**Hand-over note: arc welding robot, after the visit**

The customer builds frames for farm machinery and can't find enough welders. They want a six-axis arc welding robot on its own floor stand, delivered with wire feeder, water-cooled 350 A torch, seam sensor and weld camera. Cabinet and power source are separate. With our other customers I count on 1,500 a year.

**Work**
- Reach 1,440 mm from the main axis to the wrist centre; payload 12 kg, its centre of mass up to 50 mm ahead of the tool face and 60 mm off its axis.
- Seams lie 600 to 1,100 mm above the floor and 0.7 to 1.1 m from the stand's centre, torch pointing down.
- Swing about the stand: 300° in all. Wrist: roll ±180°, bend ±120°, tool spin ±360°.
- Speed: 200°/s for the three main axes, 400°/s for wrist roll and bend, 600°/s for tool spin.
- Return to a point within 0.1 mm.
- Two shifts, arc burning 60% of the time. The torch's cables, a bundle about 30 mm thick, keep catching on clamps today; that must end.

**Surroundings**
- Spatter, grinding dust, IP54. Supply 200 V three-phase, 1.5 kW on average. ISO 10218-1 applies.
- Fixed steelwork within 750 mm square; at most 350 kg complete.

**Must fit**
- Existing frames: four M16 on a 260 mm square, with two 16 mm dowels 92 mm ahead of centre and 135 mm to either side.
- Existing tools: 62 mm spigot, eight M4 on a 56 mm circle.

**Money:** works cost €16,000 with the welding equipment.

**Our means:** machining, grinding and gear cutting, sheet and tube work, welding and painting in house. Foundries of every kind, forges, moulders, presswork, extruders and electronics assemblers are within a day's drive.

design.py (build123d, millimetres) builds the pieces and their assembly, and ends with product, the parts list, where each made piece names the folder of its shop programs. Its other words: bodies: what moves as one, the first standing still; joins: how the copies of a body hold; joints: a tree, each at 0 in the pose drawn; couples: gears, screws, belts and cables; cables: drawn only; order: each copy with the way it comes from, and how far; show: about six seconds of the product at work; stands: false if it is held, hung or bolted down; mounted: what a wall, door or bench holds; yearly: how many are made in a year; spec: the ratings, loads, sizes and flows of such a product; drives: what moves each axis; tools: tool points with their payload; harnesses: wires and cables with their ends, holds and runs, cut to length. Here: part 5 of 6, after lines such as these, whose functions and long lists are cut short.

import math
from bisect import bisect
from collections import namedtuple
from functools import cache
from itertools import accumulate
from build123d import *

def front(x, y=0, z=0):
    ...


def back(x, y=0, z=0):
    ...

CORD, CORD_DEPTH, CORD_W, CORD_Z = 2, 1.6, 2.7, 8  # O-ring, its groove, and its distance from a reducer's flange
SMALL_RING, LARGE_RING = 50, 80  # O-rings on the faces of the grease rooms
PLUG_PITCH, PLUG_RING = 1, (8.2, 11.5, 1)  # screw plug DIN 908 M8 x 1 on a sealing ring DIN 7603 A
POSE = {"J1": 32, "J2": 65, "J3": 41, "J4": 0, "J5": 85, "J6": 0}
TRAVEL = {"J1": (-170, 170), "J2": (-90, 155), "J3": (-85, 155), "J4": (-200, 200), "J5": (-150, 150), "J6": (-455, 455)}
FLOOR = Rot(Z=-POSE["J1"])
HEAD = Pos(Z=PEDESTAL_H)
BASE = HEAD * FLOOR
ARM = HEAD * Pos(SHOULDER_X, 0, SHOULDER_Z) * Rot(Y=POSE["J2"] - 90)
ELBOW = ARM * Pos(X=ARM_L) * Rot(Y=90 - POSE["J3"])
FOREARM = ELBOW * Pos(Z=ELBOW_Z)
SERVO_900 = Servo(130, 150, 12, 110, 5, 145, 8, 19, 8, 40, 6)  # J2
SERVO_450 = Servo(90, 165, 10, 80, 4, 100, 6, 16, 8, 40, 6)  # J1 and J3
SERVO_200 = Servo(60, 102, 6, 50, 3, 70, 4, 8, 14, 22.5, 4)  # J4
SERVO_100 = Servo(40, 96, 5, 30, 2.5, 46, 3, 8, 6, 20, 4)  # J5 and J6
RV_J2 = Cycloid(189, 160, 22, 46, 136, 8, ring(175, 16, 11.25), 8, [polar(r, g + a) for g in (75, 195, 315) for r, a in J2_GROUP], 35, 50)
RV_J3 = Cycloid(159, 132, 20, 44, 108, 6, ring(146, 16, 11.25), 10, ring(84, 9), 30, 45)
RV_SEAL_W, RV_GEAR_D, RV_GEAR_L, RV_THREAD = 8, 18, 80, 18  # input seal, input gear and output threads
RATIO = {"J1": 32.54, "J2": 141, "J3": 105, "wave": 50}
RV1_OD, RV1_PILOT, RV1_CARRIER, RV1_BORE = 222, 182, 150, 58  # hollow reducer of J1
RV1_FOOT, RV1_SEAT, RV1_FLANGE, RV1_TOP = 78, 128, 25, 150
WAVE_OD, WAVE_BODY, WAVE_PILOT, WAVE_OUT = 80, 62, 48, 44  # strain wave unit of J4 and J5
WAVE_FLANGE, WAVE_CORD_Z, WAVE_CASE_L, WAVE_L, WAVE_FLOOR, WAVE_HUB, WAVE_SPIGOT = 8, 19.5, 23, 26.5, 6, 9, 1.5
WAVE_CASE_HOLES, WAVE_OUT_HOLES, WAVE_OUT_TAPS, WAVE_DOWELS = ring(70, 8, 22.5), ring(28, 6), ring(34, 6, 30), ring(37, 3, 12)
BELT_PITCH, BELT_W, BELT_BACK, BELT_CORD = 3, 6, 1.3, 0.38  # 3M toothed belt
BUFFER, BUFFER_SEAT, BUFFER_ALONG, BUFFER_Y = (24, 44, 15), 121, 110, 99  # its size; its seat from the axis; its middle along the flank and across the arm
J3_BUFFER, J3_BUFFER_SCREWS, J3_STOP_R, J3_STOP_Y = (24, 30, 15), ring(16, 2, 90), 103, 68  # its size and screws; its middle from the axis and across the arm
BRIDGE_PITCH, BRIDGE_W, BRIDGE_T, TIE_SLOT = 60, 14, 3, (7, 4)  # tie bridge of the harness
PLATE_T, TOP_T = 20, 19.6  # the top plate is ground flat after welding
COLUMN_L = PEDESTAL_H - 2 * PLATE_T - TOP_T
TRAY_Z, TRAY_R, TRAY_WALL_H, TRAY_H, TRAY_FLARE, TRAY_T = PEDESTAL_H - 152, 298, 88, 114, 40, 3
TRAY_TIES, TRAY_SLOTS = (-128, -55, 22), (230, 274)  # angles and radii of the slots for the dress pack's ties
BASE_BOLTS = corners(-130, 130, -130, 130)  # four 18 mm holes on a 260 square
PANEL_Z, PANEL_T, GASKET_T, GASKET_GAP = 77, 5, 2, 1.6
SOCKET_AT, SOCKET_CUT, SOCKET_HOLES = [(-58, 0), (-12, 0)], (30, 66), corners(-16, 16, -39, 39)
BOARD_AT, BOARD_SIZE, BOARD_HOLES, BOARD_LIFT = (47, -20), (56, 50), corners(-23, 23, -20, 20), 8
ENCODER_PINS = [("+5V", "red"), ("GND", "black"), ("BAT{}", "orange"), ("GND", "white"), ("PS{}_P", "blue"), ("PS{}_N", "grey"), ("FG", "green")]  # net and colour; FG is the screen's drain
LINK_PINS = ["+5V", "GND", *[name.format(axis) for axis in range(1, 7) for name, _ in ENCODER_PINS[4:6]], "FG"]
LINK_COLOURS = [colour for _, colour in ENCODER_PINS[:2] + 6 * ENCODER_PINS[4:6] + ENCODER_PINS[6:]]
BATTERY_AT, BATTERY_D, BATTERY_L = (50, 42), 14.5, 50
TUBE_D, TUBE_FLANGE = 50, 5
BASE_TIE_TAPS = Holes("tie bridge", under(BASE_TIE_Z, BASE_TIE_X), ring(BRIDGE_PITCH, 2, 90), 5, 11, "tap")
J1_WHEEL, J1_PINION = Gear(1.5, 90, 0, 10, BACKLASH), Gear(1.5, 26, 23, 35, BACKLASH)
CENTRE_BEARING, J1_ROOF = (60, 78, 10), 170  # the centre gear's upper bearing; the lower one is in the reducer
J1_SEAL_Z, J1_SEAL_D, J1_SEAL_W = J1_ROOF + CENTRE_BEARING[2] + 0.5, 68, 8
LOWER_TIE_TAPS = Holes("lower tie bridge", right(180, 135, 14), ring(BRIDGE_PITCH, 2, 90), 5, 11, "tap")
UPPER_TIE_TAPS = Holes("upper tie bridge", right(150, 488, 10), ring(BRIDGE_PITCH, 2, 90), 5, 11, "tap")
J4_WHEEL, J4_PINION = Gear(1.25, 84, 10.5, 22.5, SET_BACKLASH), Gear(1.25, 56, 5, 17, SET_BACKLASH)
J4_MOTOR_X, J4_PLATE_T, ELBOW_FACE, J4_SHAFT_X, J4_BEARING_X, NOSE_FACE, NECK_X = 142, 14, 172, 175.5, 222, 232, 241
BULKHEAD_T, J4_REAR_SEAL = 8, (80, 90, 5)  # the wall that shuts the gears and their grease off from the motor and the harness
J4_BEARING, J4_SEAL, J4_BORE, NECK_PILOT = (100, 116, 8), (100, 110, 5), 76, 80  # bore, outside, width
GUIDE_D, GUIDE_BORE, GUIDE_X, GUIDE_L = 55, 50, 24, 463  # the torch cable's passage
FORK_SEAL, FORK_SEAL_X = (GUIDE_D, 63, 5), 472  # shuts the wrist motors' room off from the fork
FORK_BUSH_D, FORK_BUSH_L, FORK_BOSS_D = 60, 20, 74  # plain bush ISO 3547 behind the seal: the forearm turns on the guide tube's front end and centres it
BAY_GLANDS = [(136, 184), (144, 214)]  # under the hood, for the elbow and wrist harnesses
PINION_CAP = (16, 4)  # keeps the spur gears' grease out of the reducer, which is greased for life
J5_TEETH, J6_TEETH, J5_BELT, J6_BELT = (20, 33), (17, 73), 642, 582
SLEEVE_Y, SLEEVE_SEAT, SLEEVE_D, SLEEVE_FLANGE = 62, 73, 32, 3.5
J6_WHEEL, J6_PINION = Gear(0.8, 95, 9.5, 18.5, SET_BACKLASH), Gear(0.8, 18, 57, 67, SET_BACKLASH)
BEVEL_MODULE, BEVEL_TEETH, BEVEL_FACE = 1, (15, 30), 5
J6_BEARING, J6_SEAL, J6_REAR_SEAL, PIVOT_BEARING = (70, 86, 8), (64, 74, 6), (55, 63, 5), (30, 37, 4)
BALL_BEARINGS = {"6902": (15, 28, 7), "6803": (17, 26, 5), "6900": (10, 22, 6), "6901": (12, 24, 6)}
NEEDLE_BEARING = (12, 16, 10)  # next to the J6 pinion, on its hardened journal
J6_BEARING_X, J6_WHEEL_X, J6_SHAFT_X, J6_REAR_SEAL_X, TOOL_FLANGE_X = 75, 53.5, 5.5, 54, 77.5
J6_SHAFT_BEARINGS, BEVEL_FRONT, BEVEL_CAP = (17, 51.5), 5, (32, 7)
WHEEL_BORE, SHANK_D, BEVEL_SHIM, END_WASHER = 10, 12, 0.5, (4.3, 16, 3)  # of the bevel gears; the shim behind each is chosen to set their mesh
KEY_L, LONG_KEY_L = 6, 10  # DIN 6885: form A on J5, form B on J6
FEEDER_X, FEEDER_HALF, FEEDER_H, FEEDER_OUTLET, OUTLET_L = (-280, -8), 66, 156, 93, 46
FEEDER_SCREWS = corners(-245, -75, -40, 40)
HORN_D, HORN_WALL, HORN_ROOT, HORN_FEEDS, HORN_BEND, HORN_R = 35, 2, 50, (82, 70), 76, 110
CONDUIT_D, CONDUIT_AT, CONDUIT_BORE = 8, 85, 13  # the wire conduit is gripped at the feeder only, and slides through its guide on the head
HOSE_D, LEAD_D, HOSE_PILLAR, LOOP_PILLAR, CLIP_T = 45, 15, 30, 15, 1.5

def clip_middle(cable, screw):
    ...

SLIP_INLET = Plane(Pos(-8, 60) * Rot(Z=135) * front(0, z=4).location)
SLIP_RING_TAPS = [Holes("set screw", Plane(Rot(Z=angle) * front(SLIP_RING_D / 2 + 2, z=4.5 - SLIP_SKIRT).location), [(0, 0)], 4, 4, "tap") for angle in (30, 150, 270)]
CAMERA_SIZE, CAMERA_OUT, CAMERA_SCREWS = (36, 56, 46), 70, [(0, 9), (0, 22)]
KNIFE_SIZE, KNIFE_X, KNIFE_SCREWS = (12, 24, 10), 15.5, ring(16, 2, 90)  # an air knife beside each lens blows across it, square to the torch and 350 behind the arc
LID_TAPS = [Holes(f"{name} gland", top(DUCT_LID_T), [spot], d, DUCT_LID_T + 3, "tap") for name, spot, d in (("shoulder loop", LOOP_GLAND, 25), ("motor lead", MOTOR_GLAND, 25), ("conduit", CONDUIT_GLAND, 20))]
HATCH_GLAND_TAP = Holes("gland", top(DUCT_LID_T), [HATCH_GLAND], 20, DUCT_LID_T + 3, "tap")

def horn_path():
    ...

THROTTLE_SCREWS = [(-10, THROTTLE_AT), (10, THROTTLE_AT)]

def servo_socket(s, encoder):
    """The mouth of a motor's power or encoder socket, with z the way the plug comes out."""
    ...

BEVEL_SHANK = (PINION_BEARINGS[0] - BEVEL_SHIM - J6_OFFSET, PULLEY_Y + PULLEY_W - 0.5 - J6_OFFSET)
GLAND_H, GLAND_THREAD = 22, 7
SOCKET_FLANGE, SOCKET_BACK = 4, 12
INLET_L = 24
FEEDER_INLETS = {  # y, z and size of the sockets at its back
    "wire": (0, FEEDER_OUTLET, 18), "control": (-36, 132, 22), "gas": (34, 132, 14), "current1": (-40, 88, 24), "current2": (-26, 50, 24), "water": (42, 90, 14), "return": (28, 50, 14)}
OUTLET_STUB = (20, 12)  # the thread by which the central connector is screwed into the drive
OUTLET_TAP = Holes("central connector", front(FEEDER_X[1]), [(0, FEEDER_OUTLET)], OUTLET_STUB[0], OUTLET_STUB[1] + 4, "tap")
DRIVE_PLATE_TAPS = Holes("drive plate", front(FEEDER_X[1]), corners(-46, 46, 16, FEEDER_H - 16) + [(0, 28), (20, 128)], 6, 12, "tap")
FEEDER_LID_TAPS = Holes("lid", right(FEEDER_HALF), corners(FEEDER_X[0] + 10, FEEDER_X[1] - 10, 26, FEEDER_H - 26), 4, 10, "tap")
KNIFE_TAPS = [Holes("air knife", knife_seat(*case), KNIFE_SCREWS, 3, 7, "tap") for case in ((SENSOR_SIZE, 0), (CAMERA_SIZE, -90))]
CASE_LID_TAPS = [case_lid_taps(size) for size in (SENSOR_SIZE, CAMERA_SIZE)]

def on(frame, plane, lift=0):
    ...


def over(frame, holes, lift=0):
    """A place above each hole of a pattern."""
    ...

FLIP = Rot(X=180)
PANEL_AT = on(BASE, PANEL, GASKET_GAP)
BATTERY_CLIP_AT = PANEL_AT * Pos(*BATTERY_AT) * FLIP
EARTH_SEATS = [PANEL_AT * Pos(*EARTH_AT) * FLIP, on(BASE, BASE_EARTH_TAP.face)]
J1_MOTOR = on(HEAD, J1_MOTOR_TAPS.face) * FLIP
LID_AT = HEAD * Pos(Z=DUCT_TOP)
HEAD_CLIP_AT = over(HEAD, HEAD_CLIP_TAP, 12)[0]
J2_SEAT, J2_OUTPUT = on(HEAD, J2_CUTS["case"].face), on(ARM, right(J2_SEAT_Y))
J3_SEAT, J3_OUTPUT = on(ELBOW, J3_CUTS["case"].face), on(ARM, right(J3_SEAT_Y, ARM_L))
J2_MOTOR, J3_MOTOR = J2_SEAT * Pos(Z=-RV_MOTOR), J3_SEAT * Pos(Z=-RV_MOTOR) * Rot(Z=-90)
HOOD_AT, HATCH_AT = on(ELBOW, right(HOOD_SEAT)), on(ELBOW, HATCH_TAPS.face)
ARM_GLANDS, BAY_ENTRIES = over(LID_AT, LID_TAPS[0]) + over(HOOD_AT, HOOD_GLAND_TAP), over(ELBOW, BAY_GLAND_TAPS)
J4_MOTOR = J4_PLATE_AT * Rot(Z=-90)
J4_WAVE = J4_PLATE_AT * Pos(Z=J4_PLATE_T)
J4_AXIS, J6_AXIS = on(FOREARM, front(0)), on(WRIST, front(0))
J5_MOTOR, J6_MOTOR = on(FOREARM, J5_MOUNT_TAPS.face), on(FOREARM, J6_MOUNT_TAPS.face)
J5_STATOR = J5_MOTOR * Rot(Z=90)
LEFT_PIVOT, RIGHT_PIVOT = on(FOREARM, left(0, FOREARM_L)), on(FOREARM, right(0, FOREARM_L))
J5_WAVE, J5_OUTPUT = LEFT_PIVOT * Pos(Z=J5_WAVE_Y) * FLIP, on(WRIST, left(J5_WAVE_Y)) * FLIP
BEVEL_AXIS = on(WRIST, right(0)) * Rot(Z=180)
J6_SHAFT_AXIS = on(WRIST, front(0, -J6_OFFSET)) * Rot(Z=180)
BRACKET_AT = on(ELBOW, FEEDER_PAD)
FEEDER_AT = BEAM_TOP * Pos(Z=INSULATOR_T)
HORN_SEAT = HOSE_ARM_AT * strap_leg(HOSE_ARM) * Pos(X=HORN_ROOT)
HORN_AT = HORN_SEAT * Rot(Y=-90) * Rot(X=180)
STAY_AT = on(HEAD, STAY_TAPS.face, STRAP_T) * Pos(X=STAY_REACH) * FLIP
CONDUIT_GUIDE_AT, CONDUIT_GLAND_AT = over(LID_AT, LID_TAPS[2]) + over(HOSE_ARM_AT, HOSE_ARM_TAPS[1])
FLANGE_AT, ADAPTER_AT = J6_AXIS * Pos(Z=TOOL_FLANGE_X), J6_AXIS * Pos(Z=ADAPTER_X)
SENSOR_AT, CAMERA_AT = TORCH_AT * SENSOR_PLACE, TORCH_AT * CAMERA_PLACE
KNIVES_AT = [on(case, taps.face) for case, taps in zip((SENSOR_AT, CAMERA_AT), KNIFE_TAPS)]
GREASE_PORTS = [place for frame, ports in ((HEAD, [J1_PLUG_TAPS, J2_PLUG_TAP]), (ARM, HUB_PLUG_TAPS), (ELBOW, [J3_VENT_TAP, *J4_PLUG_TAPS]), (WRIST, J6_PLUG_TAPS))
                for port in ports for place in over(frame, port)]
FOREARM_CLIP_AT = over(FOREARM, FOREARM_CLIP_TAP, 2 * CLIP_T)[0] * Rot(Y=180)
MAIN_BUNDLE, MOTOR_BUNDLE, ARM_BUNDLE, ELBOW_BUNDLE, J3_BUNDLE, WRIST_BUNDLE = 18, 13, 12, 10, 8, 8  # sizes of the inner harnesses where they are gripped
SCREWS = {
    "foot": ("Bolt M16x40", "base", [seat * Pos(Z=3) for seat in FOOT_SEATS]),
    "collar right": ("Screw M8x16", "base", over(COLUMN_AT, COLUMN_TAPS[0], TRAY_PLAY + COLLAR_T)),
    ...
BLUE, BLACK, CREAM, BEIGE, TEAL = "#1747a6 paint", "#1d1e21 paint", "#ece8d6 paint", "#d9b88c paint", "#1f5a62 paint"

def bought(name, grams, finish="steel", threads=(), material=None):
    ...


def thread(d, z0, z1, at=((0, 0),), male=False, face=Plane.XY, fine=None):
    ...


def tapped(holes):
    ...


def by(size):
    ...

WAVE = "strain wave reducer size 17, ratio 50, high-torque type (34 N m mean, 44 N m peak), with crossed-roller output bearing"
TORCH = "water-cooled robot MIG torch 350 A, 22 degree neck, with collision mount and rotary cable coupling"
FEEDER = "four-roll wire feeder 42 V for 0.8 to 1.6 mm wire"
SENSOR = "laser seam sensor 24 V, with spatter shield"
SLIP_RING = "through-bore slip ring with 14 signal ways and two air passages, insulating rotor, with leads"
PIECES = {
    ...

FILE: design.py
    "Circular spline": bought(WAVE, 410), "Flexspline": bought(WAVE, 85, threads=thread(4, WAVE_L, WAVE_L - WAVE_FLOOR, WAVE_OUT_TAPS)), "Wave generator": bought(WAVE, 65),
    "Bevel pinion": bought("bevel pinion shaft, module 1, 15 teeth, case-hardened and lapped", 26, threads=thread(4, BEVEL_SHANK[1], BEVEL_SHANK[1] - 9)),
    "Bevel wheel": bought("bevel gear, module 1, 30 teeth, case-hardened and lapped", 26),
    "J5 belt": bought(f"toothed belt {J5_BELT}-3M-{BELT_W}", 9, "black rubber", material="rubber CR"),
    "J6 belt": bought(f"toothed belt {J6_BELT}-3M-{BELT_W}", 8, "black rubber", material="rubber CR"),
    **{f"Bearing {code} {half} ring": {"bought": f"BEARING {code}"} for code in ("6902", "6900") for half in ("inner", "outer")},
    **{f"Bearing {code} {half} ring": bought(f"sealed ball bearing {code}-2RS {by(BALL_BEARINGS[code])}", grams)  # they keep the grease of J5 and J6 off the belts
       for code, half, grams in (("6803", "inner", 3), ("6803", "outer", 5), ("6901", "inner", 3), ("6901", "outer", 8))},
    **{f"{name} bearing {half} ring": bought(f"{kind} {by(size)}", grams) for half in ("inner", "outer") for name, kind, size, grams in (
        ("J4", "crossed-roller bearing RA10008", J4_BEARING, 80), ("J6", "crossed-roller bearing RA7008", J6_BEARING, 55), ("Pivot", "sealed thin ball bearing 6706", PIVOT_BEARING, 4),
        ("Centre", "ball bearing 6812", CENTRE_BEARING, 52))},
    "Needle bearing": bought(f"drawn cup needle bearing HK1210 {by(NEEDLE_BEARING)}", 4.6),
    **{name: bought(f"{'lip seal DIN 3760' if size[2] > 6 else 'thin-section grease lip seal'} {by(size)}", grams, "black rubber", material="rubber NBR") for name, size, grams in (
        ("J1 seal", (TUBE_D, J1_SEAL_D, J1_SEAL_W), 16), ("J2 seal", (RV_J2.hub, RV_J2.seal, RV_SEAL_W), 10), ("J3 seal", (RV_J3.hub, RV_J3.seal, RV_SEAL_W), 9),
        ("J4 seal", J4_SEAL, 14), ("J4 rear seal", J4_REAR_SEAL, 11), ("Fork seal", FORK_SEAL, 6), ("J6 seal", J6_SEAL, 10), ("J6 rear seal", J6_REAR_SEAL, 6))},
    **{f"{joint} O-ring": bought(f"O-ring {pilot - 4} x {CORD} NBR", 2, "black rubber", material="rubber NBR") for joint, pilot in (("J1", RV1_PILOT), ("J2", RV_J2.pilot), ("J3", RV_J3.pilot), ("Wave", WAVE_BODY))},
    **{name: bought(f"sealing cap {by(size)}", grams, "black rubber", material="rubber NBR") for name, size, grams in (("Sealing cap", BEVEL_CAP, 5), ("Pinion cap", PINION_CAP, 1.5))},
    "Fork bush": bought(f"wrapped plain bearing bush ISO 3547 {by((GUIDE_D, FORK_BUSH_D, FORK_BUSH_L))}, steel with an acetal lining, greased", 58),
    "End bush": bought(f"push-on end bush for {GUIDE_D} mm tube", 4, "black plastic", material="PA6"),
    "Key": bought(f"parallel key DIN 6885 A 2 x 2 x {KEY_L}", 0.2), "Long key": bought(f"parallel key DIN 6885 B 3 x 3 x {LONG_KEY_L}", 0.7),
    "Pulley key": bought(f"parallel key DIN 6885 B 4 x 4 x {KEY_L}", 0.8), "End washer": bought(f"countersunk shaft end washer {by(END_WASHER)}", 4),
    "Distance ring": bought(f"ground distance ring {SHANK_D} x 15 x 2", 1), "Earth washer": bought("serrated contact washer M5", 0.4, "zinc steel"),
    "Insulating bush": bought("insulating shoulder bush for M6", 1.6, "black plastic", material="PA6-GF30"),
    **{f"{name} face ring": bought(f"O-ring {inside} x {CORD} NBR", 1, "black rubber", material="rubber NBR") for name, inside in (("Small", SMALL_RING), ("Large", LARGE_RING))},
    "Washer M16": {"bought": "ISO7089 M16"}, "Washer M6": bought("large washer ISO 7094 M6", 5), "Washer M4": bought("large washer ISO 7093 M4", 1),
    "Pulley flange": bought("pulley flange washer 4.3 x 23 x 1", 3), "Shim ring": bought(f"shim washer {SHANK_D} x 15 x 1", 0.5),
    "Pinion shim": bought(f"shim washer {SHANK_D} x 15 x {BEVEL_SHIM}", 0.2), "Wheel shim": bought(f"shim washer {WHEEL_BORE} x 13.5 x {BEVEL_SHIM}", 0.2),
    "Washer M8": {"bought": "ISO7089 M8"}, "Washer M10": {"bought": "ISO7089 M10"}, "Small washer M4": bought("small washer ISO 7092 M4", 0.15),
    **{f"Dowel {size}": {"bought": f"ISO2338 {size}"} for size in ("16x30", "6x24", "4x10", "4x20")},
    "Grease plug": bought("screw plug DIN 908 M8 x 1", 5, threads=thread(8, 0, -8, male=True, fine=PLUG_PITCH)),
    "Sealing ring": bought("sealing ring DIN 7603 A 8 x 11.5, aluminium", 0.15, "aluminium"),
    "Stop buffer": bought(f"urethane stop buffer {by(BUFFER)}, bonded to a steel plate", 35, "black plastic"),
    "J3 buffer": bought(f"urethane stop buffer {by(J3_BUFFER)}, bonded to a steel plate", 25, "black plastic"),
    **{f"Pillar M{d}x{height}": bought(f"hexagon pillar M{d} x {height}, male and female", grams, "zinc steel", thread(d, 0, -stud, male=True) + thread(d, height, height - 2 * d))
       for d, height, stud, grams in ((3, BOARD_LIFT, 4, 1.5), (4, LOOP_PILLAR, 10, 6), (5, 12, 8, 5), (8, HOSE_PILLAR, 12, 56))},
    **{f"{name} gland": bought(f"{kind} M{d} x 1.5 for {cable} mm", 14, "black plastic", thread(d, 0, -GLAND_THREAD, male=True), "PA6") for name, kind, d, cable in (
        ("Arm", "cable gland with split seal", 25, ARM_BUNDLE), ("Motor", "cable gland with split four-hole seal", 25, MOTOR_BUNDLE), ("J3", "cable gland with split two-hole seal", 20, J3_BUNDLE),
        ("Elbow", "split cable gland", 20, ELBOW_BUNDLE), ("Wrist", "split cable gland", 20, WRIST_BUNDLE), ("Conduit", "cable gland", 20, CONDUIT_D))},
    "Conduit guide": bought(f"screw-in guide bush M20 x 1.5, bore {CONDUIT_BORE}", 5, "black plastic", thread(20, 0, -GLAND_THREAD, male=True), "PA6"),
    **{name: bought(f"rubber-lined clip DIN 3016, {d} mm", grams, "zinc steel") for name, d, grams in (
        ("Head clip", MAIN_BUNDLE, 9), ("Forearm clip", WRIST_BUNDLE, 6), ("Battery clip", BATTERY_D, 9), ("Hose clamp", HOSE_D, 45), ("Lead clip", LEAD_D, 20), ("Loop clip", LEAD_D, 6))},
    "Base socket": bought("rectangular bulkhead socket, 40 push-in spring contacts, 250 V 16 A, coded, with flange gasket", 160, "grey paint"),
    "Battery": bought("lithium cell ER6 3.6 V with lead and plug", 18, "#5a2d82 plastic"),
    "Wire feeder": bought(FEEDER, 5200, "#17130f plastic", thread(6, 0, 14, FEEDER_SCREWS) + tapped(DRIVE_PLATE_TAPS) + tapped(FEEDER_LID_TAPS) + tapped(OUTLET_TAP)),
    "Feeder drive plate": bought(FEEDER, 250, "aluminium"), "Feeder outlet": bought(FEEDER, 150, "black plastic", thread(OUTLET_STUB[0], 0, -OUTLET_STUB[1], male=True)),
    "Torch mount": bought(TORCH, 650, "dark grey paint"), "Torch swivel": bought(TORCH, 250, "brass"), "Torch body": bought(TORCH, 250, "black plastic"),
    "Torch neck": bought(TORCH, 520, "chrome"), "Gas nozzle": bought(TORCH, 110, "copper"),
    "Slip ring stator": bought(SLIP_RING, 170, TEAL, [way for tap in SLIP_RING_TAPS for way in tapped(tap)]), "Slip ring rotor": bought(SLIP_RING, 110, "black plastic"),
    "Seam sensor": bought(SENSOR, 380, "brass", tapped(CASE_LID_TAPS[0]) + tapped(KNIFE_TAPS[0])), "Spatter shield": bought(SENSOR, 38, "copper"),
    "Weld camera": bought("weld pool camera 24 V", 180, "brass", thread(4, 0, -9, CAMERA_SCREWS) + tapped(CASE_LID_TAPS[1]) + tapped(KNIFE_TAPS[1])),
    "Air knife": bought("air knife nozzle block for 6 mm hose", 7, "aluminium"),
    "Air throttle": bought("air throttle block for 6 mm hose", 70, "aluminium", thread(5, 0, 10, THROTTLE_SCREWS)),
}


# ---------------------------------------------------------------- Bodies, joints and drives

def copies(piece, first, last):
    return [f"{piece}-{k}" for k in range(first, last + 1)]


def screws(key):
    kind, _, spots = SCREWS[key]
    before = sum(len(other[2]) for other in list(SCREWS.values())[:list(SCREWS).index(key)] if other[0] == kind)
    return copies(kind, before + 1, before + len(spots))


def servo(watts, k=1):
    return [f"Servo {watts} W {part}-{k}" for part in ("stator", "rotor", "brake", "encoder")]


def bearing(name, k=1):
    return [f"{name} inner ring-{k}", f"{name} outer ring-{k}"]


def ports(first, last):
    return copies("Sealing ring", first, last) + copies("Grease plug", first, last)


def point(frame, x=0, y=0, z=0):
    return [round(v, 3) for v in (frame * Pos(x, y, z)).position]


def way(frame, x=0, y=0, z=1):
    return [round(v, 6) for v in ((frame * Pos(x, y, z)).position - frame.position).normalized()]


def hinge(name, carrier, body, frame):
    travel = {"range": [end - POSE[name] for end in TRAVEL[name]]} if name in TRAVEL else {}
    return {"name": name, "type": "hinge", "on": carrier, "moves": body, "at": point(frame), "axis": way(frame), **travel}


def drive(joint, motor, rated, peak, ratio, speed):
    """rated and peak are the motor's own torques; the gearing passes 85% of them."""
    return {"joint": joint, "by": motor[:2], "rated": round(0.85 * rated * ratio, 1), "peak": round(0.85 * peak * ratio), "speed": speed, "brake": True}


BODIES = {
    "base": [*copies("Floor plate", 1, 4), "Foot plate-1", *copies("Washer M16", 1, 12), "Column-1", *copies("Gusset", 1, 4), "Top plate-1", *copies("Dowel 16x30", 1, 2),
        "Tray floor-1", "Tray rim-1", "Tray collar-1", "Tray collar-2", *copies("Tray shim", 1, 2), "Base-1", *copies("Earth washer", 1, 2), "Large face ring-1",
        "Small face ring-1", "Cable tube-1", "Tie bridge-1", "Plate gasket-1", "Connector plate-1", *copies("Base socket", 1, 2), *copies("Pillar M3x8", 1, 4),
        "Encoder board-1", "Battery clip-1", "Battery-1", "J1 reducer carrier-1"],
    "head": ["J1 reducer case-1", "J1 O-ring-1", "Turning head-1", "J1 seal-1", "Servo 450 W stator-1", "Servo 450 W brake-1", "Servo 450 W encoder-1", "J1 stop pin-1",
        "Large face ring-2", *ports(1, 3), "Centre bearing outer ring-1", "Duct lid-1", "Duct cover-1", "Arm gland-1", "Motor gland-1",
        "Pillar M5x12-1", "Head clip-1", "J2 reducer case-1", "J2 O-ring-1", "J2 seal-1", "Servo 900 W stator-1", "Servo 900 W brake-1", "Servo 900 W encoder-1",
        "Hose stay-1", "Hose clamp-2", "Conduit guide-1"],
    "J1 input": ["J1 reducer input-1", "Centre gear-1", "Centre bearing inner ring-1"],
    "J1 rotor": ["Servo 450 W rotor-1", "J1 pinion-1", "Washer M6-1"],
    "J2 rotor": ["Servo 900 W rotor-1", "J2 input gear-1"],
    "lower arm": ["J2 reducer carrier-1", "Lower arm-1", *copies("Stop buffer", 1, 2), *copies("J3 buffer", 1, 2), "Small face ring-2", "Small face ring-3", "Arm cap-1",
        *ports(4, 5), *copies("Washer M8", 1, 18), *copies("Washer M10", 1, 9), "Tie bridge-2", "Tie bridge-3", "Pillar M8x30-1", "Hose clamp-1", "J3 reducer carrier-1"],
    "elbow": ["J3 reducer case-1", "J3 O-ring-1", "J3 seal-1", "Servo 450 W stator-2", "Servo 450 W brake-2", "Servo 450 W encoder-2", "Elbow housing-1", *ports(6, 8),
        "Cable hood-1", "Elbow gland-1", "Wrist gland-1", "Arm gland-2", "Lead clip-1", "Elbow hatch-1", "J3 gland-1",
        "Servo 200 W stator-1", "Servo 200 W brake-1", "Servo 200 W encoder-1", "J4 motor plate-1", "Circular spline-1", "J4 housing-1", *copies("Dowel 6x24", 1, 2),
        "Wave O-ring-1", "J4 bulkhead-1", "J4 rear seal-1", *copies("Washer M6", 2, 5),
        "Guide tube-1", "End bush-1", "End bush-2", "J4 bearing outer ring-1", "J4 retainer-1", "J4 seal-1", "Feeder bracket-1", "Feeder beam-1",
        *copies("Insulating bush", 1, 4), "Feeder insulator-1", "Wire feeder-1", "Feeder drive plate-1", "Feeder outlet-1", "Hose arm-1", "Hose horn-1", "Horn web-1", "Conduit gland-1"],
    "J3 rotor": ["Servo 450 W rotor-2", "J3 input gear-1"],
    "J4 rotor": ["Servo 200 W rotor-1", "Wave generator-1", "Washer M4-1"],
    "J4 pinion": ["Flexspline-1", "J4 pinion-1", "Pinion cap-1"],
    "forearm": ["J4 bearing inner ring-1", "J4 gear shaft-1", "J4 seal ring-1", "Forearm-1", "Right cover-1", "Left cover-1", "Forearm clip-1", "Lead clip-2", "Pillar M4x15-1", "Loop clip-1",
        "Servo 100 W stator-1", "Servo 100 W brake-1", "Servo 100 W encoder-1", "Motor mount-1", "Servo 100 W stator-2", "Servo 100 W brake-2", "Servo 100 W encoder-2",
        "Motor mount-2", "J5 belt-1", "J6 belt-1", "Circular spline-2", "J5 housing-1", "Bearing 6902 outer ring-1", "Bearing 6803 outer ring-1", "Pivot sleeve-1",
        "Pivot bearing inner ring-1", *copies("Bearing 6901 outer ring", 1, 2), "Wave O-ring-2", "Fork bush-1", "Fork seal-1"],
    "J5 rotor": ["Servo 100 W rotor-1", "J5 motor pulley-1", "Pulley flange-1"],
    "J6 rotor": ["Servo 100 W rotor-2", "J6 motor pulley-1", "Pulley flange-2"],
    "wrist": ["Flexspline-2", "Pivot bearing outer ring-1", "Wrist body-1", "Bearing 6900 outer ring-1", "Needle bearing-1", "Eccentric sleeve-1", "Sealing cap-1",
        "J6 rear seal-1", "J6 bearing outer ring-1", "J6 bearing cap-1", "J6 seal-1", "Dowel 4x10-1", *ports(9, 10), "Torch swivel-1", "Slip ring stator-1"],
    "J5 input": ["Wave generator-2", "Washer M4-2", "J5 input shaft-1", *copies("Key", 1, 2), "Bearing 6902 inner ring-1", "Bearing 6803 inner ring-1", "J5 pulley-1",
        "Washer M4-3"],
    "J6 input": [*copies("Bearing 6901 inner ring", 1, 2), "Bevel pinion-1", "Pinion shim-1", "Shim ring-1", "Distance ring-1", "Pulley key-1", "J6 pulley-1", "End washer-1"],
    "J6 shaft": ["J6 pinion shaft-1", "Bevel wheel-1", "Long key-1", "End washer-2", "Wheel shim-1", "Bearing 6900 inner ring-1"],
    "flange": ["J6 bearing inner ring-1", "J6 ring gear-1", "Tool flange-1", "Torch adapter-1", "Sensor bracket-1", "Seam sensor-1", "Weld camera-1", *copies("Air knife", 1, 2),
        "Slip ring rotor-1", "Sensor holder-1", "Camera holder-1", "Spatter shield-1",
        "Air throttle-1", "Dowel 4x10-2", "Dowel 4x20-1", *copies("Small washer M4", 1, 8), "Torch mount-1", "Torch body-1", "Torch neck-1", "Gas nozzle-1"],
}
JOINTS = [
    hinge("J1", "base", "head", HEAD * Pos(Z=RV1_SEAT)),
    hinge("J2", "head", "lower arm", J2_SEAT * FLIP),
    hinge("J3", "lower arm", "elbow", J3_SEAT),
    hinge("J4", "elbow", "forearm", J4_AXIS * Pos(Z=J4_BEARING_X)),  # J4 to J6 have the controller's limits only, and no stop pins
    hinge("J5", "forearm", "wrist", LEFT_PIVOT),
    hinge("J6", "wrist", "flange", J6_AXIS * Pos(Z=J6_BEARING_X)),
    hinge("J1 input", "head", "J1 input", HEAD * Pos(Z=RV1_SEAT)),
    hinge("J1 rotor", "head", "J1 rotor", J1_MOTOR * FLIP),
    hinge("J2 rotor", "head", "J2 rotor", J2_MOTOR * FLIP),
    hinge("J3 rotor", "elbow", "J3 rotor", J3_MOTOR),
    hinge("J4 pinion", "elbow", "J4 pinion", J4_WAVE),
    hinge("J4 rotor", "elbow", "J4 rotor", J4_MOTOR),
    hinge("J5 input", "forearm", "J5 input", J5_WAVE * FLIP),
    hinge("J5 rotor", "forearm", "J5 rotor", J5_MOTOR),
    hinge("J6 shaft", "wrist", "J6 shaft", J6_SHAFT_AXIS * Pos(Z=J6_SHAFT_BEARINGS[0])),
    hinge("J6 input", "wrist", "J6 input", RIGHT_PIVOT * Pos(Z=SLEEVE_Y)),
    hinge("J6 rotor", "forearm", "J6 rotor", J6_MOTOR),
]
J1_SPUR, J4_SPUR, J6_SPUR = (wheel.teeth / pinion.teeth for wheel, pinion in ((J1_WHEEL, J1_PINION), (J4_WHEEL, J4_PINION), (J6_WHEEL, J6_PINION)))
J5_STEP, J6_STEP, BEVEL_STEP = (large / small for small, large in (J5_TEETH, J6_TEETH, BEVEL_TEETH))

COUPLES = [
    {"follows": "J1 input", "drive": "J1", "ratio": -RATIO["J1"], "between": ["J1 reducer input-1", "J1 reducer carrier-1"], "unit": True},
    {"follows": "J1 rotor", "drive": "J1 input", "ratio": -J1_SPUR, "between": ["J1 pinion-1", "Centre gear-1"]},
    {"follows": "J2 rotor", "drive": "J2", "ratio": RATIO["J2"], "between": ["J2 input gear-1", "J2 reducer carrier-1"], "unit": True},
    {"follows": "J3 rotor", "drive": "J3", "ratio": -RATIO["J3"], "between": ["J3 input gear-1", "J3 reducer carrier-1"], "unit": True},
    {"follows": "J4 pinion", "drive": "J4", "ratio": -J4_SPUR, "between": ["J4 pinion-1", "J4 gear shaft-1"]},
    {"follows": "J4 rotor", "drive": "J4 pinion", "ratio": -RATIO["wave"], "between": ["Wave generator-1", "Flexspline-1"], "unit": True},
    {"follows": "J5 input", "drive": "J5", "ratio": -RATIO["wave"], "between": ["Wave generator-2", "Flexspline-2"], "unit": True},
    {"follows": "J5 rotor", "drive": "J5 input", "between": ["J5 motor pulley-1", "J5 pulley-1"], "belt": "J5 belt-1"},
    {"follows": "J6 shaft", "drive": "J6", "ratio": -J6_SPUR, "between": ["J6 pinion shaft-1", "J6 ring gear-1"]},
    {"follows": "J6 input", "drive": "J6 shaft", "ratio": -BEVEL_STEP, "between": ["Bevel pinion-1", "Bevel wheel-1"]},
    {"follows": "J6 rotor", "drive": "J6 input", "between": ["J6 motor pulley-1", "J6 pulley-1"], "belt": "J6 belt-1"},
]
DRIVES = [
    drive("J1", servo(450), 2.86, 8.9, RATIO["J1"] * J1_SPUR, 260),
    drive("J2", servo(900), 5.7, 12.99, RATIO["J2"], 210),  # the amplifier limits the peak to 1,557 N m, for which column and screws are sized
    drive("J3", servo(450, 2), 2.86, 8.9, RATIO["J3"], 260),
    drive("J4", servo(200), 0.64, 1.0, RATIO["wave"] * J4_SPUR, 470),  # the peak is limited to what the reducer bears
    drive("J5", servo(100), 0.32, 0.63, RATIO["wave"] * J5_STEP, 470),  # likewise
    {**drive("J6", servo(100, 2), 0.32, 0.8, J6_SPUR * BEVEL_STEP * J6_STEP, 700), "with": "J5"},
]
BEARING_SEATS = [  # bearing, and the shaft and housing on which it is pressed; the other rings slide, and the crossed rollers are clamped by their caps
    (bearing("Pivot bearing"), None, "Wrist body-1"), (bearing("Bearing 6902"), "J5 input shaft-1", "J5 housing-1"), (bearing("Bearing 6803"), "J5 input shaft-1", "J5 housing-1"),
    *[(bearing("Bearing 6901", k), None, "Pivot sleeve-1") for k in (1, 2)], (bearing("Bearing 6900"), "J6 pinion shaft-1", "Eccentric sleeve-1"),
    (bearing("Centre bearing"), "Centre gear-1", None),
]
# Side covers, duct lid and cover, hatch, hood, J4 bulkhead and housing and bearing caps lie in liquid gasket; it is not drawn, and only their screws hold them
JOINS = [
    ["Hose horn-1", "Hose arm-1", "weld"], ["Horn web-1", "Hose arm-1", "weld"], ["Horn web-1", "Hose horn-1", "weld"],
    *[[plate, "Column-1", "weld"] for plate in ["Foot plate-1", "Top plate-1", *copies("Gusset", 1, 4)]],  # MAG fillet welds
    *[[gusset, "Foot plate-1", "weld"] for gusset in copies("Gusset", 1, 4)],
    *[[wall, "Tray floor-1", "weld"] for wall in ["Tray rim-1", *copies("Tray collar", 1, 2)]],  # TIG
    *[[dowel, seat, "press"] for size, seat in (("16x30", "Top plate-1"), ("6x24", "Elbow housing-1")) for dowel in copies(f"Dowel {size}", 1, 2)],
    ["Dowel 4x10-1", "Flexspline-2", "press"], ["Dowel 4x10-2", "Tool flange-1", "press"], ["Dowel 4x20-1", "Torch adapter-1", "press"],
    ["J1 stop pin-1", "Turning head-1", "press"], ["Needle bearing-1", "Eccentric sleeve-1", "press"], ["Fork bush-1", "Forearm-1", "press"],
    ["Battery clip-1", "Battery-1", "clamp"],
    *[[half, seat, "press"] for rings, *seats in BEARING_SEATS for half, seat in zip(rings, seats) if seat],
    *[[seal, seat, "press"] for seal, seat in (("J1 seal-1", "Turning head-1"), ("J2 seal-1", "Turning head-1"), ("J3 seal-1", "Elbow housing-1"), ("J4 seal-1", "J4 retainer-1"),
                                               ("J6 seal-1", "J6 bearing cap-1"), ("J6 rear seal-1", "Wrist body-1"), ("Sealing cap-1", "Wrist body-1"),
                                               ("J4 rear seal-1", "J4 bulkhead-1"), ("Pinion cap-1", "J4 pinion-1"), ("Fork seal-1", "Forearm-1"))],
    *[[bush, "Guide tube-1", "press"] for bush in copies("End bush", 1, 2)],
]


# ---------------------------------------------------------------- Order of assembly

def put(names, frame, travel, direction=(0, 0, 1)):
    """They come from that direction of the frame; from the opposite one if travel is negative."""
    return {"put": [names] if isinstance(names, str) else names, "from": way(frame, *(travel * v for v in direction)), "travel": abs(travel)}


def lead_in(names, frame, *moves):
    """They come by several straight moves, counted from their place outward."""
    return {"put": names, "path": [point(Pos(-frame.position) * frame, *move) for move in moves]}


def fasten(*keys):
    return [put(screws(key), SCREWS[key][2][0], int(SCREWS[key][0].rpartition("x")[2]) + 12) for key in keys]


def shut_ports(first, last):
    return [put(name, GREASE_PORTS[k - 1], 20) for k in range(first, last + 1) for name in ports(k, k)]


def group(name, first, *steps):
    return {"group": name, "steps": [{"put": [first] if isinstance(first, str) else first}, *steps]}


X, Y = (1, 0, 0), (0, 1, 0)
ORDER = [
    group("pedestal", "Foot plate-1", put("Column-1", FLOOR, 40), put(copies("Gusset", 1, 4), FLOOR, COLUMN_L + 10), put("Top plate-1", FLOOR, 40)),
    group("tray", "Tray floor-1", put("Tray rim-1", FLOOR, 20), put(copies("Tray collar", 1, 2), FLOOR, 130)),
    group("J1 reducer", ["J1 reducer case-1", "J1 reducer carrier-1", "J1 reducer input-1"], put("J1 O-ring-1", HEAD, 40), put("Centre gear-1", HEAD, 20), *fasten("centre gear"),
          put(bearing("Centre bearing"), HEAD, 20)),
    group("base", "Base-1", put("Large face ring-1", BASE, 110), put("Earth washer-2", PANEL_AT, 90), put(screws("base earth"), PANEL_AT, 90)),
    group("turntable", "Turning head-1", put("J1 stop pin-1", HEAD, -110), put("J1 seal-1", HEAD, -70), put("@J1 reducer", HEAD, -60), *fasten("J1 case"),
          put("@base", HEAD, -110), *fasten("J1 output"), put("Small face ring-1", HEAD, -80), put("Cable tube-1", HEAD, -200), *fasten("cable tube"), put("Tie bridge-1", HEAD, -50), *fasten("base tie")),
    group("J1 motor", servo(450), put("J1 pinion-1", J1_MOTOR, 50), put("Washer M6-1", J1_MOTOR, 20), *fasten("J1 pinion")),
    group("J2 motor", servo(900), put("J2 input gear-1", J2_MOTOR, 50), *fasten("J2 input")),
    group("J3 motor", servo(450, 2), put("J3 input gear-1", J3_MOTOR, 50), *fasten("J3 input")),
    group("J2 reducer", ["J2 reducer case-1", "J2 reducer carrier-1"], put("J2 O-ring-1", J2_SEAT, -30)),
    group("J3 reducer", ["J3 reducer case-1", "J3 reducer carrier-1"], put("J3 O-ring-1", J3_SEAT, -30)),
    group("lower arm", "Lower arm-1", put(copies("Stop buffer", 1, 2), J2_SEAT, -40), *fasten("buffer 1", "buffer 2"),
          put(copies("J3 buffer", 1, 2), J2_SEAT, -40), *fasten("J3 buffer 1", "J3 buffer 2"),
          put(copies("Small face ring", 2, 3), J2_SEAT, -30)),
    *[group(f"wave unit {k}", [f"Circular spline-{k}", f"Flexspline-{k}"], put(f"Wave O-ring-{k}", frame, 20)) for k, frame in ((1, J4_WAVE), (2, J5_WAVE))],
    group("J4 drive", servo(200), put("J4 motor plate-1", J4_AXIS, 40), *fasten("J4 motor"), put("Wave generator-1", J4_AXIS, 20), put("Washer M4-1", J4_AXIS, 10),
          *fasten("J4 input"), put("@wave unit 1", J4_AXIS, 30), *fasten("J4 reducer")),
    group("bulkhead", "J4 bulkhead-1", put("J4 rear seal-1", J4_AXIS, 20)),
    group("elbow", "Elbow housing-1", put("J3 seal-1", J3_SEAT, -110), *shut_ports(6, 6),
          put("@J3 reducer", J3_SEAT, 80), *fasten("J3 case"), put("@J3 motor", J3_SEAT, -160), *fasten("J3 motor"),
          put("@J4 drive", J4_AXIS, 200), *fasten("J4 plate"), put(copies("Dowel 6x24", 1, 2), J4_AXIS, 70),
          put("@bulkhead", J4_AXIS, 40), put("J4 pinion-1", J4_AXIS, 20), *fasten("J4 pinion"), put("Pinion cap-1", J4_AXIS, 20)),
    group("J6 shaft", "Eccentric sleeve-1", put("Needle bearing-1", J6_AXIS, 20), put(bearing("Bearing 6900"), J6_AXIS, -20), put("J6 pinion shaft-1", J6_AXIS, 70),
          put("Wheel shim-1", J6_AXIS, -20), put("Long key-1", J6_AXIS, -20)),
    group("flange", "Tool flange-1", put(bearing("J6 bearing"), J6_AXIS, -20), put("J6 ring gear-1", J6_AXIS, -20), *fasten("ring gear"), put("Dowel 4x10-2", J6_AXIS, 20)),
    group("wrist", "Wrist body-1", put("@J6 shaft", J6_AXIS, -120), put("J6 rear seal-1", J6_AXIS, 40),
          put("@flange", J6_AXIS, 50), put("J6 bearing cap-1", J6_AXIS, 30), *fasten("J6 cap"), put("J6 seal-1", J6_AXIS, 20), *fasten("eccentric lock"),
          put("Bevel wheel-1", J6_AXIS, -60), put("End washer-2", J6_AXIS, -50), *fasten("bevel wheel"), put("Sealing cap-1", J6_AXIS, -20),
          put(bearing("Pivot bearing"), RIGHT_PIVOT, 20), *shut_ports(9, 10)),
    group("J5 shaft", "J5 input shaft-1", put(bearing("Bearing 6803"), LEFT_PIVOT, -30), put(copies("Key", 1, 2), LEFT_PIVOT, 15, X)),
    group("J5 input", "J5 housing-1", put(bearing("Bearing 6902"), LEFT_PIVOT, -20), put("@J5 shaft", LEFT_PIVOT, 40),
          put("Wave generator-2", LEFT_PIVOT, -20), put("Washer M4-2", LEFT_PIVOT, -10), *fasten("J5 input"),
          put("J5 pulley-1", LEFT_PIVOT, 20), put("Washer M4-3", LEFT_PIVOT, 10), *fasten("J5 pulley", "J5 ports")),
    group("bevel pinion", "Bevel pinion-1", put("Pinion shim-1", RIGHT_PIVOT, 30)),
    group("J6 input", "Pivot sleeve-1", put(bearing("Bearing 6901"), RIGHT_PIVOT, -20), put("@bevel pinion", RIGHT_PIVOT, -40), put("Distance ring-1", RIGHT_PIVOT, 25),
          put(bearing("Bearing 6901", 2), RIGHT_PIVOT, 20), put("Shim ring-1", RIGHT_PIVOT, 20), put("Pulley key-1", BEVEL_AXIS, 30, X)),
    *[group(f"{joint} motor", servo(100, k), put(f"Motor mount-{k}", frame, 30), *fasten(f"{joint} motor"), put(f"{joint} motor pulley-1", frame, 30))
      for joint, k, frame in (("J5", 1, J5_MOTOR), ("J6", 2, J6_MOTOR))],
    group("fork", "Forearm-1", put("Fork bush-1", J4_AXIS, 270), put("Fork seal-1", J4_AXIS, 250)),
    group("forearm", "J4 housing-1", *shut_ports(7, 8), put(bearing("J4 bearing"), J4_AXIS, 20), put("J4 gear shaft-1", J4_AXIS, -70), put("J4 seal ring-1", J4_AXIS, 20),
          put("J4 retainer-1", J4_AXIS, 30), *fasten("J4 retainer"), put("J4 seal-1", J4_AXIS, 20), put("@fork", J4_AXIS, 30), *fasten("neck"),
          put("@wrist", J4_AXIS, 150), put("@wave unit 2", LEFT_PIVOT, 60), put("Dowel 4x10-1", LEFT_PIVOT, 60), *fasten("J5 output"),
          put("@J5 input", LEFT_PIVOT, 50), *fasten("J5 reducer"),
          put("@J6 input", RIGHT_PIVOT, 50), *fasten("sleeve"), put("J6 pulley-1", RIGHT_PIVOT, 20), put("End washer-1", RIGHT_PIVOT, 10), *fasten("J6 pulley"),
          put("@J5 motor", J5_MOTOR, 140), put("J5 belt-1", J5_MOTOR, 20), *fasten("J5 mount"), put("Pulley flange-1", J5_MOTOR, 10), *fasten("J5 motor pulley"),
          put("@J6 motor", J6_MOTOR, 140), put("J6 belt-1", J6_MOTOR, 20), *fasten("J6 mount"), put("Pulley flange-2", J6_MOTOR, 10), *fasten("J6 motor pulley")),
    group("connector plate", "Connector plate-1", put(copies("Base socket", 1, 2), PANEL_AT, 30), *fasten("sockets"), put(copies("Pillar M3x8", 1, 4), PANEL_AT, -20),
          put("Encoder board-1", PANEL_AT, -20), *fasten("board"), put("Battery clip-1", PANEL_AT, -30), put("Battery-1", PANEL_AT, 90, X),
          put("Earth washer-1", PANEL_AT, -20), *fasten("battery", "earth")),
    group("feeder", ["Wire feeder-1", "Feeder drive plate-1", "Feeder outlet-1"], *fasten("drive plate", "feeder lid"), put("Feeder insulator-1", BRACKET_AT, -20)),
    group("horn", "Hose arm-1", put("Hose horn-1", HORN_SEAT, -30), put("Horn web-1", HORN_SEAT, -40, (1, 0, 1))),
    group("seam sensor", ["Seam sensor-1", "Spatter shield-1"], put("Air knife-1", KNIVES_AT[0], 30), *fasten("air knife 1", "sensor lid")),
    group("camera", "Weld camera-1", put("Air knife-2", KNIVES_AT[1], 20), put("Camera holder-1", CAMERA_AT, 20), *fasten("air knife 2", "camera lid", "camera")),
    group("sensors", "Sensor bracket-1", put("Sensor holder-1", J6_AXIS, 30), put("@camera", J6_AXIS, 30), put("Air throttle-1", J6_AXIS, 60), *fasten("holders"),
          put("@seam sensor", SENSOR_AT, -50, X), *fasten("sensor")),
    {"put": copies("Floor plate", 1, 4)}, put("@pedestal", FLOOR, 50), put(copies("Washer M16", 1, 8), FLOOR, 20), *fasten("foot"),
    put("@tray", FLOOR, 500, X), lead_in(screws("collar front"), FLOOR, (70, 0, 0), (0, 0, 250)), put(copies("Tray shim", 1, 2), FLOOR, -300, X),
    *[lead_in(screws(key), FLOOR, (0, out, 0), (0, 0, 250)) for key, out in (("collar right", -70), ("collar left", 70))],
    put(copies("Dowel 16x30", 1, 2), FLOOR, 30),
    put("@turntable", HEAD, 50),
    *[lead_in([name], FLOOR, (0, 0, 60), (0, 2 * y, 0)) for names in (copies("Washer M16", 9, 12), screws("base")) for name, (_, y) in zip(names, BASE_BOLTS)],
    *shut_ports(1, 3), *fasten("brace"), put("Large face ring-2", HEAD, 60), put("@J1 motor", HEAD, 450), *fasten("J1 motor"),
    put("J2 seal-1", J2_SEAT, -60), put("@J2 reducer", J2_SEAT, 120), *fasten("J2 case"), put("@J2 motor", J2_SEAT, -200), *fasten("J2 motor"),
    put("@lower arm", J2_SEAT, 80), put(copies("Washer M8", 1, 18), J2_SEAT, 20), *fasten("J2 output"),
    put("@elbow", J3_SEAT, -80), put(copies("Washer M10", 1, 9), J2_SEAT, 30), *fasten("J3 output"), *shut_ports(4, 5),
    put("Arm cap-1", J2_SEAT, 30), *fasten("arm cap"), put(copies("Tie bridge", 2, 3), J2_SEAT, 20), *fasten("arm ties"),
    put("@forearm", J4_AXIS, 80), lead_in(screws("chin"), ELBOW, (70, 0, 0), (0, 0, -150)), *fasten("crown"),
    put("Guide tube-1", J4_AXIS, -GUIDE_L), *fasten("guide tube"), put("End bush-1", J4_AXIS, -20), lead_in(["End bush-2"], FOREARM, (50, 0, 0), (0, 0, 150)),
    put("Forearm clip-1", RIGHT_PIVOT, 40), *fasten("forearm clip"), put("Elbow gland-1", HOOD_AT, 30), put("Wrist gland-1", HOOD_AT, 30),
    put("Elbow hatch-1", HATCH_AT, 40), *fasten("hatch"), put("J3 gland-1", HATCH_AT, 30),
    put("Pillar M5x12-1", HEAD, 70), put("Head clip-1", HEAD, 60), *fasten("head clip"),
    {"put": ["Duct lid-1"], "path": [[0, 0, 2], [-220, 0, 0]]}, *fasten("duct lid"), put(["Arm gland-1", "Motor gland-1"], HEAD, 30),
    put("Cable hood-1", HOOD_AT, 90), put("Arm gland-2", ARM_GLANDS[1], 30), *fasten("hood"),
    put("Plate gasket-1", PANEL_AT, 20), put("@connector plate", PANEL_AT, 50), *fasten("connector plate"), put("Duct cover-1", J2_SEAT, 20), *fasten("duct cover"),
    put("Right cover-1", RIGHT_PIVOT, 30), *fasten("right cover"), put("Left cover-1", LEFT_PIVOT, 30), *fasten("left cover"),
    put("Feeder bracket-1", BRACKET_AT, 40), put("Feeder beam-1", BRACKET_AT, 40), *fasten("feeder bracket"), put("@horn", BRACKET_AT, -60, X), *fasten("hose arm"),
    put("@feeder", BRACKET_AT, 60), put(copies("Insulating bush", 1, 4), BRACKET_AT, -20), put(copies("Washer M6", 2, 5), BRACKET_AT, -20), *fasten("feeder"),
    put("Pillar M8x30-1", J2_SEAT, 30), put("Hose clamp-1", J2_SEAT, 30), *fasten("hose clamp"),
    put("Hose stay-1", STAY_AT, 60, X), *fasten("hose stay"), put("Hose clamp-2", STAY_AT, 40, X), *fasten("stay clamp"),
    put("Conduit guide-1", CONDUIT_GUIDE_AT, 30), put("Conduit gland-1", CONDUIT_GLAND_AT, 30),
    put("Lead clip-1", ELBOW, 30), put("Lead clip-2", FOREARM, 30), *fasten("lead clip", "wrist lead clip"),
    put("Pillar M4x15-1", RIGHT_PIVOT, 30), put("Loop clip-1", RIGHT_PIVOT, 30), *fasten("loop clip"),
    put("Torch adapter-1", J6_AXIS, 20), put(copies("Small washer M4", 1, 8), J6_AXIS, 20), *fasten("adapter"), put("Dowel 4x20-1", J6_AXIS, 20),
    put(["Slip ring stator-1", "Slip ring rotor-1"], J6_AXIS, 50), *[put(name, place, 10) for name, place in zip(screws("slip ring"), SCREWS["slip ring"][2])],
    put("@sensors", J6_AXIS, 30), *fasten("sensor bracket"), put(["Torch mount-1", "Torch swivel-1", "Torch body-1", "Torch neck-1", "Gas nozzle-1"], J6_AXIS, 130), *fasten("torch"),
]


# ---------------------------------------------------------------- Wiring
# The amplifiers, the brake supply and the two-channel stop circuit are in the controller's cabinet: a stop drops the contactors and the
# brake supply, and the spring brakes close.
#   200 V three-phase, one amplifier an axis: socket 1 -> U, V, W and PE of each motor; J2 10.4 A, J1 and J3 5.2 A, J4 1.6 A, J5 and J6 0.9 A
#   24 V, 2.4 A, one output an axis:          socket 1 -> a pair to each brake, in its motor's power plug
#   5 V, 0.5 A, and six serial data pairs:    socket 2 -> encoder board J3 -> J11 to J16 -> a screened cable to each encoder
#   Screens:                                  each encoder's case -> drain wire -> FG of the board -> its pillars and the earthed plate, and socket 2
#   3.6 V, 0.12 mA:                           cell -> encoder board J1 -> the same cables
#   Welding current 350 A, feeder 42 V 4 A, gas and water: power source -> dress pack -> feeder -> torch cable, through the forearm and the wrist
#   24 V, 0.02 A, closed at rest:             stop circuit -> dress pack's control cable -> feeder -> torch cable -> collision switch in the torch mount, and back
#   24 V, 0.6 A, and air:                     cell's cabinet -> dress pack -> sensor lead -> slip ring at the flange -> seam sensor, camera and air knives
# Three harnesses are made and tested on the bench, and laid before their clips, glands and covers close: Arm, from the base to the J1 and J2 motors and
# the hood, and from plugs under the hood Elbow (J3, J4) and Wrist (J5, J6). Outside the castings the wires lie in closed, spatter-proof silicone-glass
# sleeves (2.5 kV), unbroken from gland to gland or plug; these seal on the sleeve.

MOTORS = [  # place, kind, wire size, rated amps
    (J1_MOTOR, SERVO_450, 18, 5.2), (J2_MOTOR, SERVO_900, 14, 10.4), (J3_MOTOR, SERVO_450, 18, 5.2),
    (J4_MOTOR, SERVO_200, 24, 1.6), (J5_STATOR, SERVO_100, 24, 0.9), (J6_MOTOR, SERVO_100, 24, 0.9)]
ANGLED_PLUGS = {1: way(HEAD, 0, -1, 0), 3: way(ELBOW, *X), 5: way(FOREARM, 0, 0, -1), 6: way(FOREARM, -1, 0, 0)}
PHASES = [("U", "red"), ("V", "white"), ("W", "blue"), ("PE", "green-yellow")]


def motor_plug(axis, encoder):
    place, s, _, _ = MOTORS[axis - 1]
    mouth, large = on(place, servo_socket(s, encoder)), s.side > 60
    stator = DRIVES[axis - 1]["by"][0]
    return {"on": stator if large and not encoder else stator.replace("stator", "encoder"), "at": point(mouth), "out": way(mouth), "row": way(mouth, *(Y if axis in ANGLED_PLUGS else X)),
            "by": [["Micro-Fit 2x3", "DF11 8"], ["M17 6", "M12 8"]][large][encoder], "keyed": "by axis tag and lead length",
            **({"exit": ANGLED_PLUGS[axis]} if axis in ANGLED_PLUGS else {})}


def base_socket(k):
    rear = PANEL_AT * Pos(*SOCKET_AT[k - 1], PANEL_T - SOCKET_BACK)
    return {"on": f"Base socket-{k}", "by": "spring", "at": point(rear), "out": way(rear, 0, 0, -1),
            "pins": {str(pin + 1): point(rear, 5 * (pin % 4 - 1.5), 5 * (pin // 4 - 4.5)) for pin in range(40)}}


def gland(name, place):
    return {"by": name, "at": point(place, z=GLAND_H - 4), "along": way(place), "after": name}


def clip(name, place, cable, screw):
    return {"by": name, "at": point(place, *clip_middle(cable, screw)), "along": way(place, *X)}


def tie(k, frame, taps, lift, aside=0):
    bridge = on(frame, taps.face)
    return {"tie": f"Tie bridge-{k}", "at": point(bridge, 0, aside, lift), "along": way(bridge, *X)}


def through(frame, *spots):
    return [point(frame, *p) for p in spots]


def sleeved(*via, cover="braid"):
    return {"via": list(via), "cover": cover}


Pair = namedtuple("Pair", "x before after")  # an axis's power and signal plugs, on edge on the seat under the hood: their places, and the lengths of their leads on each side
HOOD_PLUGS = {3: Pair((152, 161), (115, 120), (130, 165)), 4: Pair((168, 175), (110, 125), (135, 158)),
              5: Pair((182, 189), (125, 130), (135, 141)), 6: Pair((196, 203), (122, 135), (132, 140))}


def hood_plug(axis, encoder, motor_side):
    place = HOOD_AT * Pos(HOOD_PLUGS[axis].x[encoder], 162, 7 if (axis, encoder) == (3, False) else 5)
    return {"on": "Elbow housing-1", "by": "DF11 8" if encoder else "Mini-Fit 2x3" if axis == 3 else "Micro-Fit 2x3", "keyed": "by axis tag",
            "at": point(place), "out": way(place, 0, 1 if motor_side else -1, 0), "row": way(place),
            **({"mates": f"Arm.{'signal' if encoder else 'feed'}{axis}"} if motor_side else {})}


def hood_plugs(axes, motor_side):
    return {f"{kind}{axis}": hood_plug(axis, kind == "signal", motor_side) for kind in ("feed", "signal") for axis in axes}


def tail(plug, *via):
    """The run to a plug: a motor's single wires lie in a braid, and an encoder's cable has its own jacket."""
    return sleeved(*via) if plug.startswith(("feed", "motor")) else list(via)


def hood_leads(axes, hold, gland_at=None):
    """From the plugs to the arm's gland, or in a bow under the hood's roof down into one of the bay's."""
    return [tail(kind, f"{kind}{axis}", length, *(through(HOOD_AT, (x, 200, 35), (gland_at[0] + 12, gland_at[1], 62)) if gland_at else []), hold) for axis in axes
            for kind, x, length in zip(("feed", "signal"), HOOD_PLUGS[axis].x, HOOD_PLUGS[axis].after if gland_at else HOOD_PLUGS[axis].before)]


def motor_plugs(axes):
    return {f"{kind}{axis}": motor_plug(axis, kind == "encoder") for kind in ("motor", "encoder") for axis in axes}


def motor_wires(axis, start, finish, before=0):
    """Phases, earth and brake pair of one motor; before: the pins of other motors at its start."""
    _, _, size, amps = MOTORS[axis - 1]
    cores = [(phase if phase == "PE" else f"{phase}{axis}", f"AWG{size} flex {colour}", amps * (phase != "PE")) for phase, colour in PHASES]
    cores += [(f"BRAKE{axis}{pole}", f"AWG26 flex {colour}", 0.4) for pole, colour in (("+", "yellow"), ("-", "black"))]
    return [[net, f"{start}.{before + pin}", f"{finish}.{pin}", wire, load] for pin, (net, wire, load) in enumerate(cores, 1)]


def encoder_cable(axis, start, finish):
    return {"kind": "7x0.08 screened twisted-pair torsion robot cable", "d": 3.6 if axis < 5 else 3, "from": start, "to": finish,
            "cores": [[name.format(axis), str(pin), str(pin), colour, 0.08 * (name != "FG")] for pin, (name, colour) in enumerate(ENCODER_PINS, 1)]}


def sub_harness(name, axes, holds, runs):
    return {"name": name, "after": screws("crown")[0], "ends": hood_plugs(axes, True) | motor_plugs(axes), "holds": holds, "runs": runs,
            "wires": [wire for axis in axes for wire in motor_wires(axis, f"feed{axis}", f"motor{axis}")],
            "cables": [encoder_cable(axis, f"signal{axis}", f"encoder{axis}") for axis in axes]}


ARM_HARNESS = {
    "name": "Arm", "after": "Pillar M5x12-1",
    "ends": {
        "power": base_socket(1),
        "earth": {"on": screws("earth")[0], "by": "ring M5", "at": point(EARTH_SEATS[0], z=1), "out": way(PANEL_AT, 0, -1, 0)},
        "casting": {"on": screws("base earth")[0], "by": "ring M5", "at": point(EARTH_SEATS[1], z=1), "out": way(BASE, *Y)},
        **{f"board{axis}": {"board": "Encoder board-1", "ref": f"J{10 + axis}", "keyed": "by axis tag"} for axis in range(1, 7)},
        **motor_plugs((1, 2)), **hood_plugs(HOOD_PLUGS, False),
    },
    "holds": {
        "base": tie(1, BASE, BASE_TIE_TAPS, BRIDGE_T + MAIN_BUNDLE / 2),
        "head": {**clip("Head clip-1", HEAD_CLIP_AT, MAIN_BUNDLE, 5), "after": "Head clip-1"},
        "motors": gland("Motor gland-1", over(LID_AT, LID_TAPS[1])[0]),
        "shoulder": gland("Arm gland-1", ARM_GLANDS[0]),
        "lower": tie(2, ARM, LOWER_TIE_TAPS, BRIDGE_T + ARM_BUNDLE / 2),
        "upper": tie(3, ARM, UPPER_TIE_TAPS, BRIDGE_T + ARM_BUNDLE / 2),
        "hood": gland("Arm gland-2", ARM_GLANDS[1]),
    },
    "runs": [
        sleeved("power", 180, "base"), ["power", 100, "earth"], ["power", 135, "casting"], *[[f"board{axis}", 155 + 4 * axis, "base"] for axis in range(1, 7)],
        sleeved("base", 560, *through(BASE, (-65, -25, 20), (-5, -68, 16), (58, -52, 14), (60, 4, 16), (16, 6, 36), (0, 0, 75)), *through(HEAD, (4, 0, 165)), "head"),  # a loop under the deck shares the turn of J1
        sleeved("head", 85, "motors"),
        *[sleeved("motors", length, plug, cover="sleeve") for plug, length in (("motor1", 95), ("encoder1", 140), ("motor2", 275), ("encoder2", 305))],
        sleeved("head", 300, *through(HEAD, (-110, -45, 202), (-98, -120, 200), (-45, -136, 200)), "shoulder"),
        sleeved("shoulder", 405, *through(HEAD, (30, -190, 350)), *through(ARM, (10, -202, 0)), "lower", cover="sleeve"),
        sleeved("lower", 385, *through(ARM, (225, -150, 14), (340, -130, 11), (410, -130, 10)), "upper", cover="sleeve"),
        sleeved("upper", 320, *through(ELBOW, (0, -185, 0)), "hood", cover="sleeve"),
        *hood_leads(HOOD_PLUGS, "hood"),
    ],
    "wires": [["PE", "power.37", "earth.1", "2.5 mm2 green-yellow"], ["PE", "power.38", "casting.1", "2.5 mm2 green-yellow"],
              *[wire for axis in range(1, 7) for wire in motor_wires(axis, "power", f"{'feed' if axis in HOOD_PLUGS else 'motor'}{axis}", 6 * axis - 6)]],
    "cables": [encoder_cable(axis, f"board{axis}", f"{'signal' if axis in HOOD_PLUGS else 'encoder'}{axis}") for axis in range(1, 7)],
}
ELBOW_HARNESS = sub_harness(
    "Elbow", (3, 4),
    {"elbow": gland("Elbow gland-1", BAY_ENTRIES[0]), "bay": {"at": point(ELBOW, 122, -12, 160), "along": way(ELBOW, -1, 0.6, -0.4)}, "hatch": gland("J3 gland-1", over(HATCH_AT, HATCH_GLAND_TAP)[0])},
    [*hood_leads((3, 4), "elbow", BAY_GLANDS[0]),
     sleeved("elbow", 105, *through(ELBOW, (135, -42, 180)), "bay"), sleeved("bay", 65, "motor4"), ["bay", 70, "encoder4"], sleeved("bay", 105, "hatch"),
     sleeved("hatch", 105, "motor3", cover="sleeve"), sleeved("hatch", 145, "encoder3", cover="sleeve")])
WRIST_HARNESS = sub_harness(  # its greased PTFE sleeve winds round the guide tube, behind the bulkhead's fixed mouth
    "Wrist", (5, 6),
    {"elbow": gland("Wrist gland-1", BAY_ENTRIES[1]), "forearm": {**clip("Forearm clip-1", FOREARM_CLIP_AT, WRIST_BUNDLE, 5), "after": "Forearm clip-1"}},
    [*hood_leads((5, 6), "elbow", BAY_GLANDS[1]),
     sleeved("elbow", 284, *through(FOREARM, (142, -52, 10), (180, -33, 2), (265, -33, 4)), "forearm", cover="sleeve"),
     sleeved("forearm", 75, "motor5"), ["forearm", 68, "encoder5"],
     *[tail(plug, "forearm", 192, *through(FOREARM, (370, -54, 16), (393, -30, z - 2), (393, 18, z)), plug) for plug, z in (("motor6", 48), ("encoder6", 56))]])
PLATE_HARNESSES = [
    {"name": "Encoder link", "after": screws("earth")[0], "ends": {"socket": base_socket(2), "board": {"board": "Encoder board-1", "ref": "J3"}},
     "runs": [sleeved("socket", 85, "board", cover="twisted")],
     "wires": [[name, f"socket.{pin}", f"board.{pin}", f"AWG26 {colour}", 0.5 if pin < 3 else 0.02] for pin, (name, colour) in enumerate(zip(LINK_PINS, LINK_COLOURS), 1)]},
    {"name": "Cell lead", "after": screws("earth")[0], "runs": [["cell", 48, "board"]],
     "ends": {"cell": {"on": "Battery-1", "by": "lead", "at": point(BATTERY_CLIP_AT * Pos(*clip_middle(BATTERY_D, 5)), -BATTERY_L / 2), "out": way(PANEL_AT, -1, 0, 0)},
              "board": {"board": "Encoder board-1", "ref": "J1"}},
     "wires": [["CELL1", "cell.1", "board.1", "AWG26 red", 0.01], ["GND", "cell.2", "board.2", "AWG26 black", 0.01]]},
]


def end(copy, kind, place, angled=None, row=None):
    return {"on": copy, "by": kind, "at": point(place), "out": way(place), **({"exit": way(place, *angled), "row": way(place, *row)} if angled else {})}


def inlet(name):
    return on(FEEDER_AT, back(FEEDER_X[0] - INLET_L, *FEEDER_INLETS[name][:2]))


def knife_inlet(k):
    return on(KNIVES_AT[k - 1], front(KNIFE_SIZE[0] / 2, z=KNIFE_SIZE[2] / 2))


def from_floor(x, y, z):
    return {"by": "open", "at": point(FLOOR, x, y, z), "out": way(FLOOR, 0, -1, 0)}


def tray_tie(angle):
    place = FLOOR * Rot(Z=angle)
    return {"tie": "Tray floor-1", "at": point(place, sum(TRAY_SLOTS) / 2, 0, TRAY_Z + TRAY_T + HOSE_D / 2), "along": way(place, *Y)}


def horn_tie(share):
    """The pack lies on the left of the horn, toward the outside of its bend."""
    spot, heading = horn_path() @ share, horn_path() % share
    return {"tie": "Hose horn-1", "at": point(HORN_AT, *(spot + Vector(heading.Z, 3, -heading.X).normalized() * (HORN_D + HOSE_D) / 2)), "along": way(HORN_AT, *heading)}


LUGS, HOSES = ("current1", "current2"), ("gas", "water", "return")
SENSOR_CABLE = {"kind": "8x0.14 screened torsion robot cable", "d": 5.9, "amps": 0.4}
CAMERA_CABLE = {"kind": "6x0.14 screened torsion robot cable", "d": 5.4, "amps": 0.2}
AIR_SUPPLY, AIR_HOSE = ({"kind": f"{colour} PU hose 6x4", "d": 6} for colour in ("black", "blue"))
DRESS_PACK = {
    "name": "Dress pack",
    "ends": {
        "source": from_floor(-300, 60, 2 * PLATE_T + 40),
        **{lug: end("Wire feeder-1", "screw", inlet(lug)) for lug in LUGS}, "control": end("Wire feeder-1", "M23 12", inlet("control")),
        **{hose: end("Wire feeder-1", "fitting", inlet(hose)) for hose in HOSES},
        "ring": end("Slip ring stator-1", "lead", on(ADAPTER_AT, SLIP_INLET)),
    },
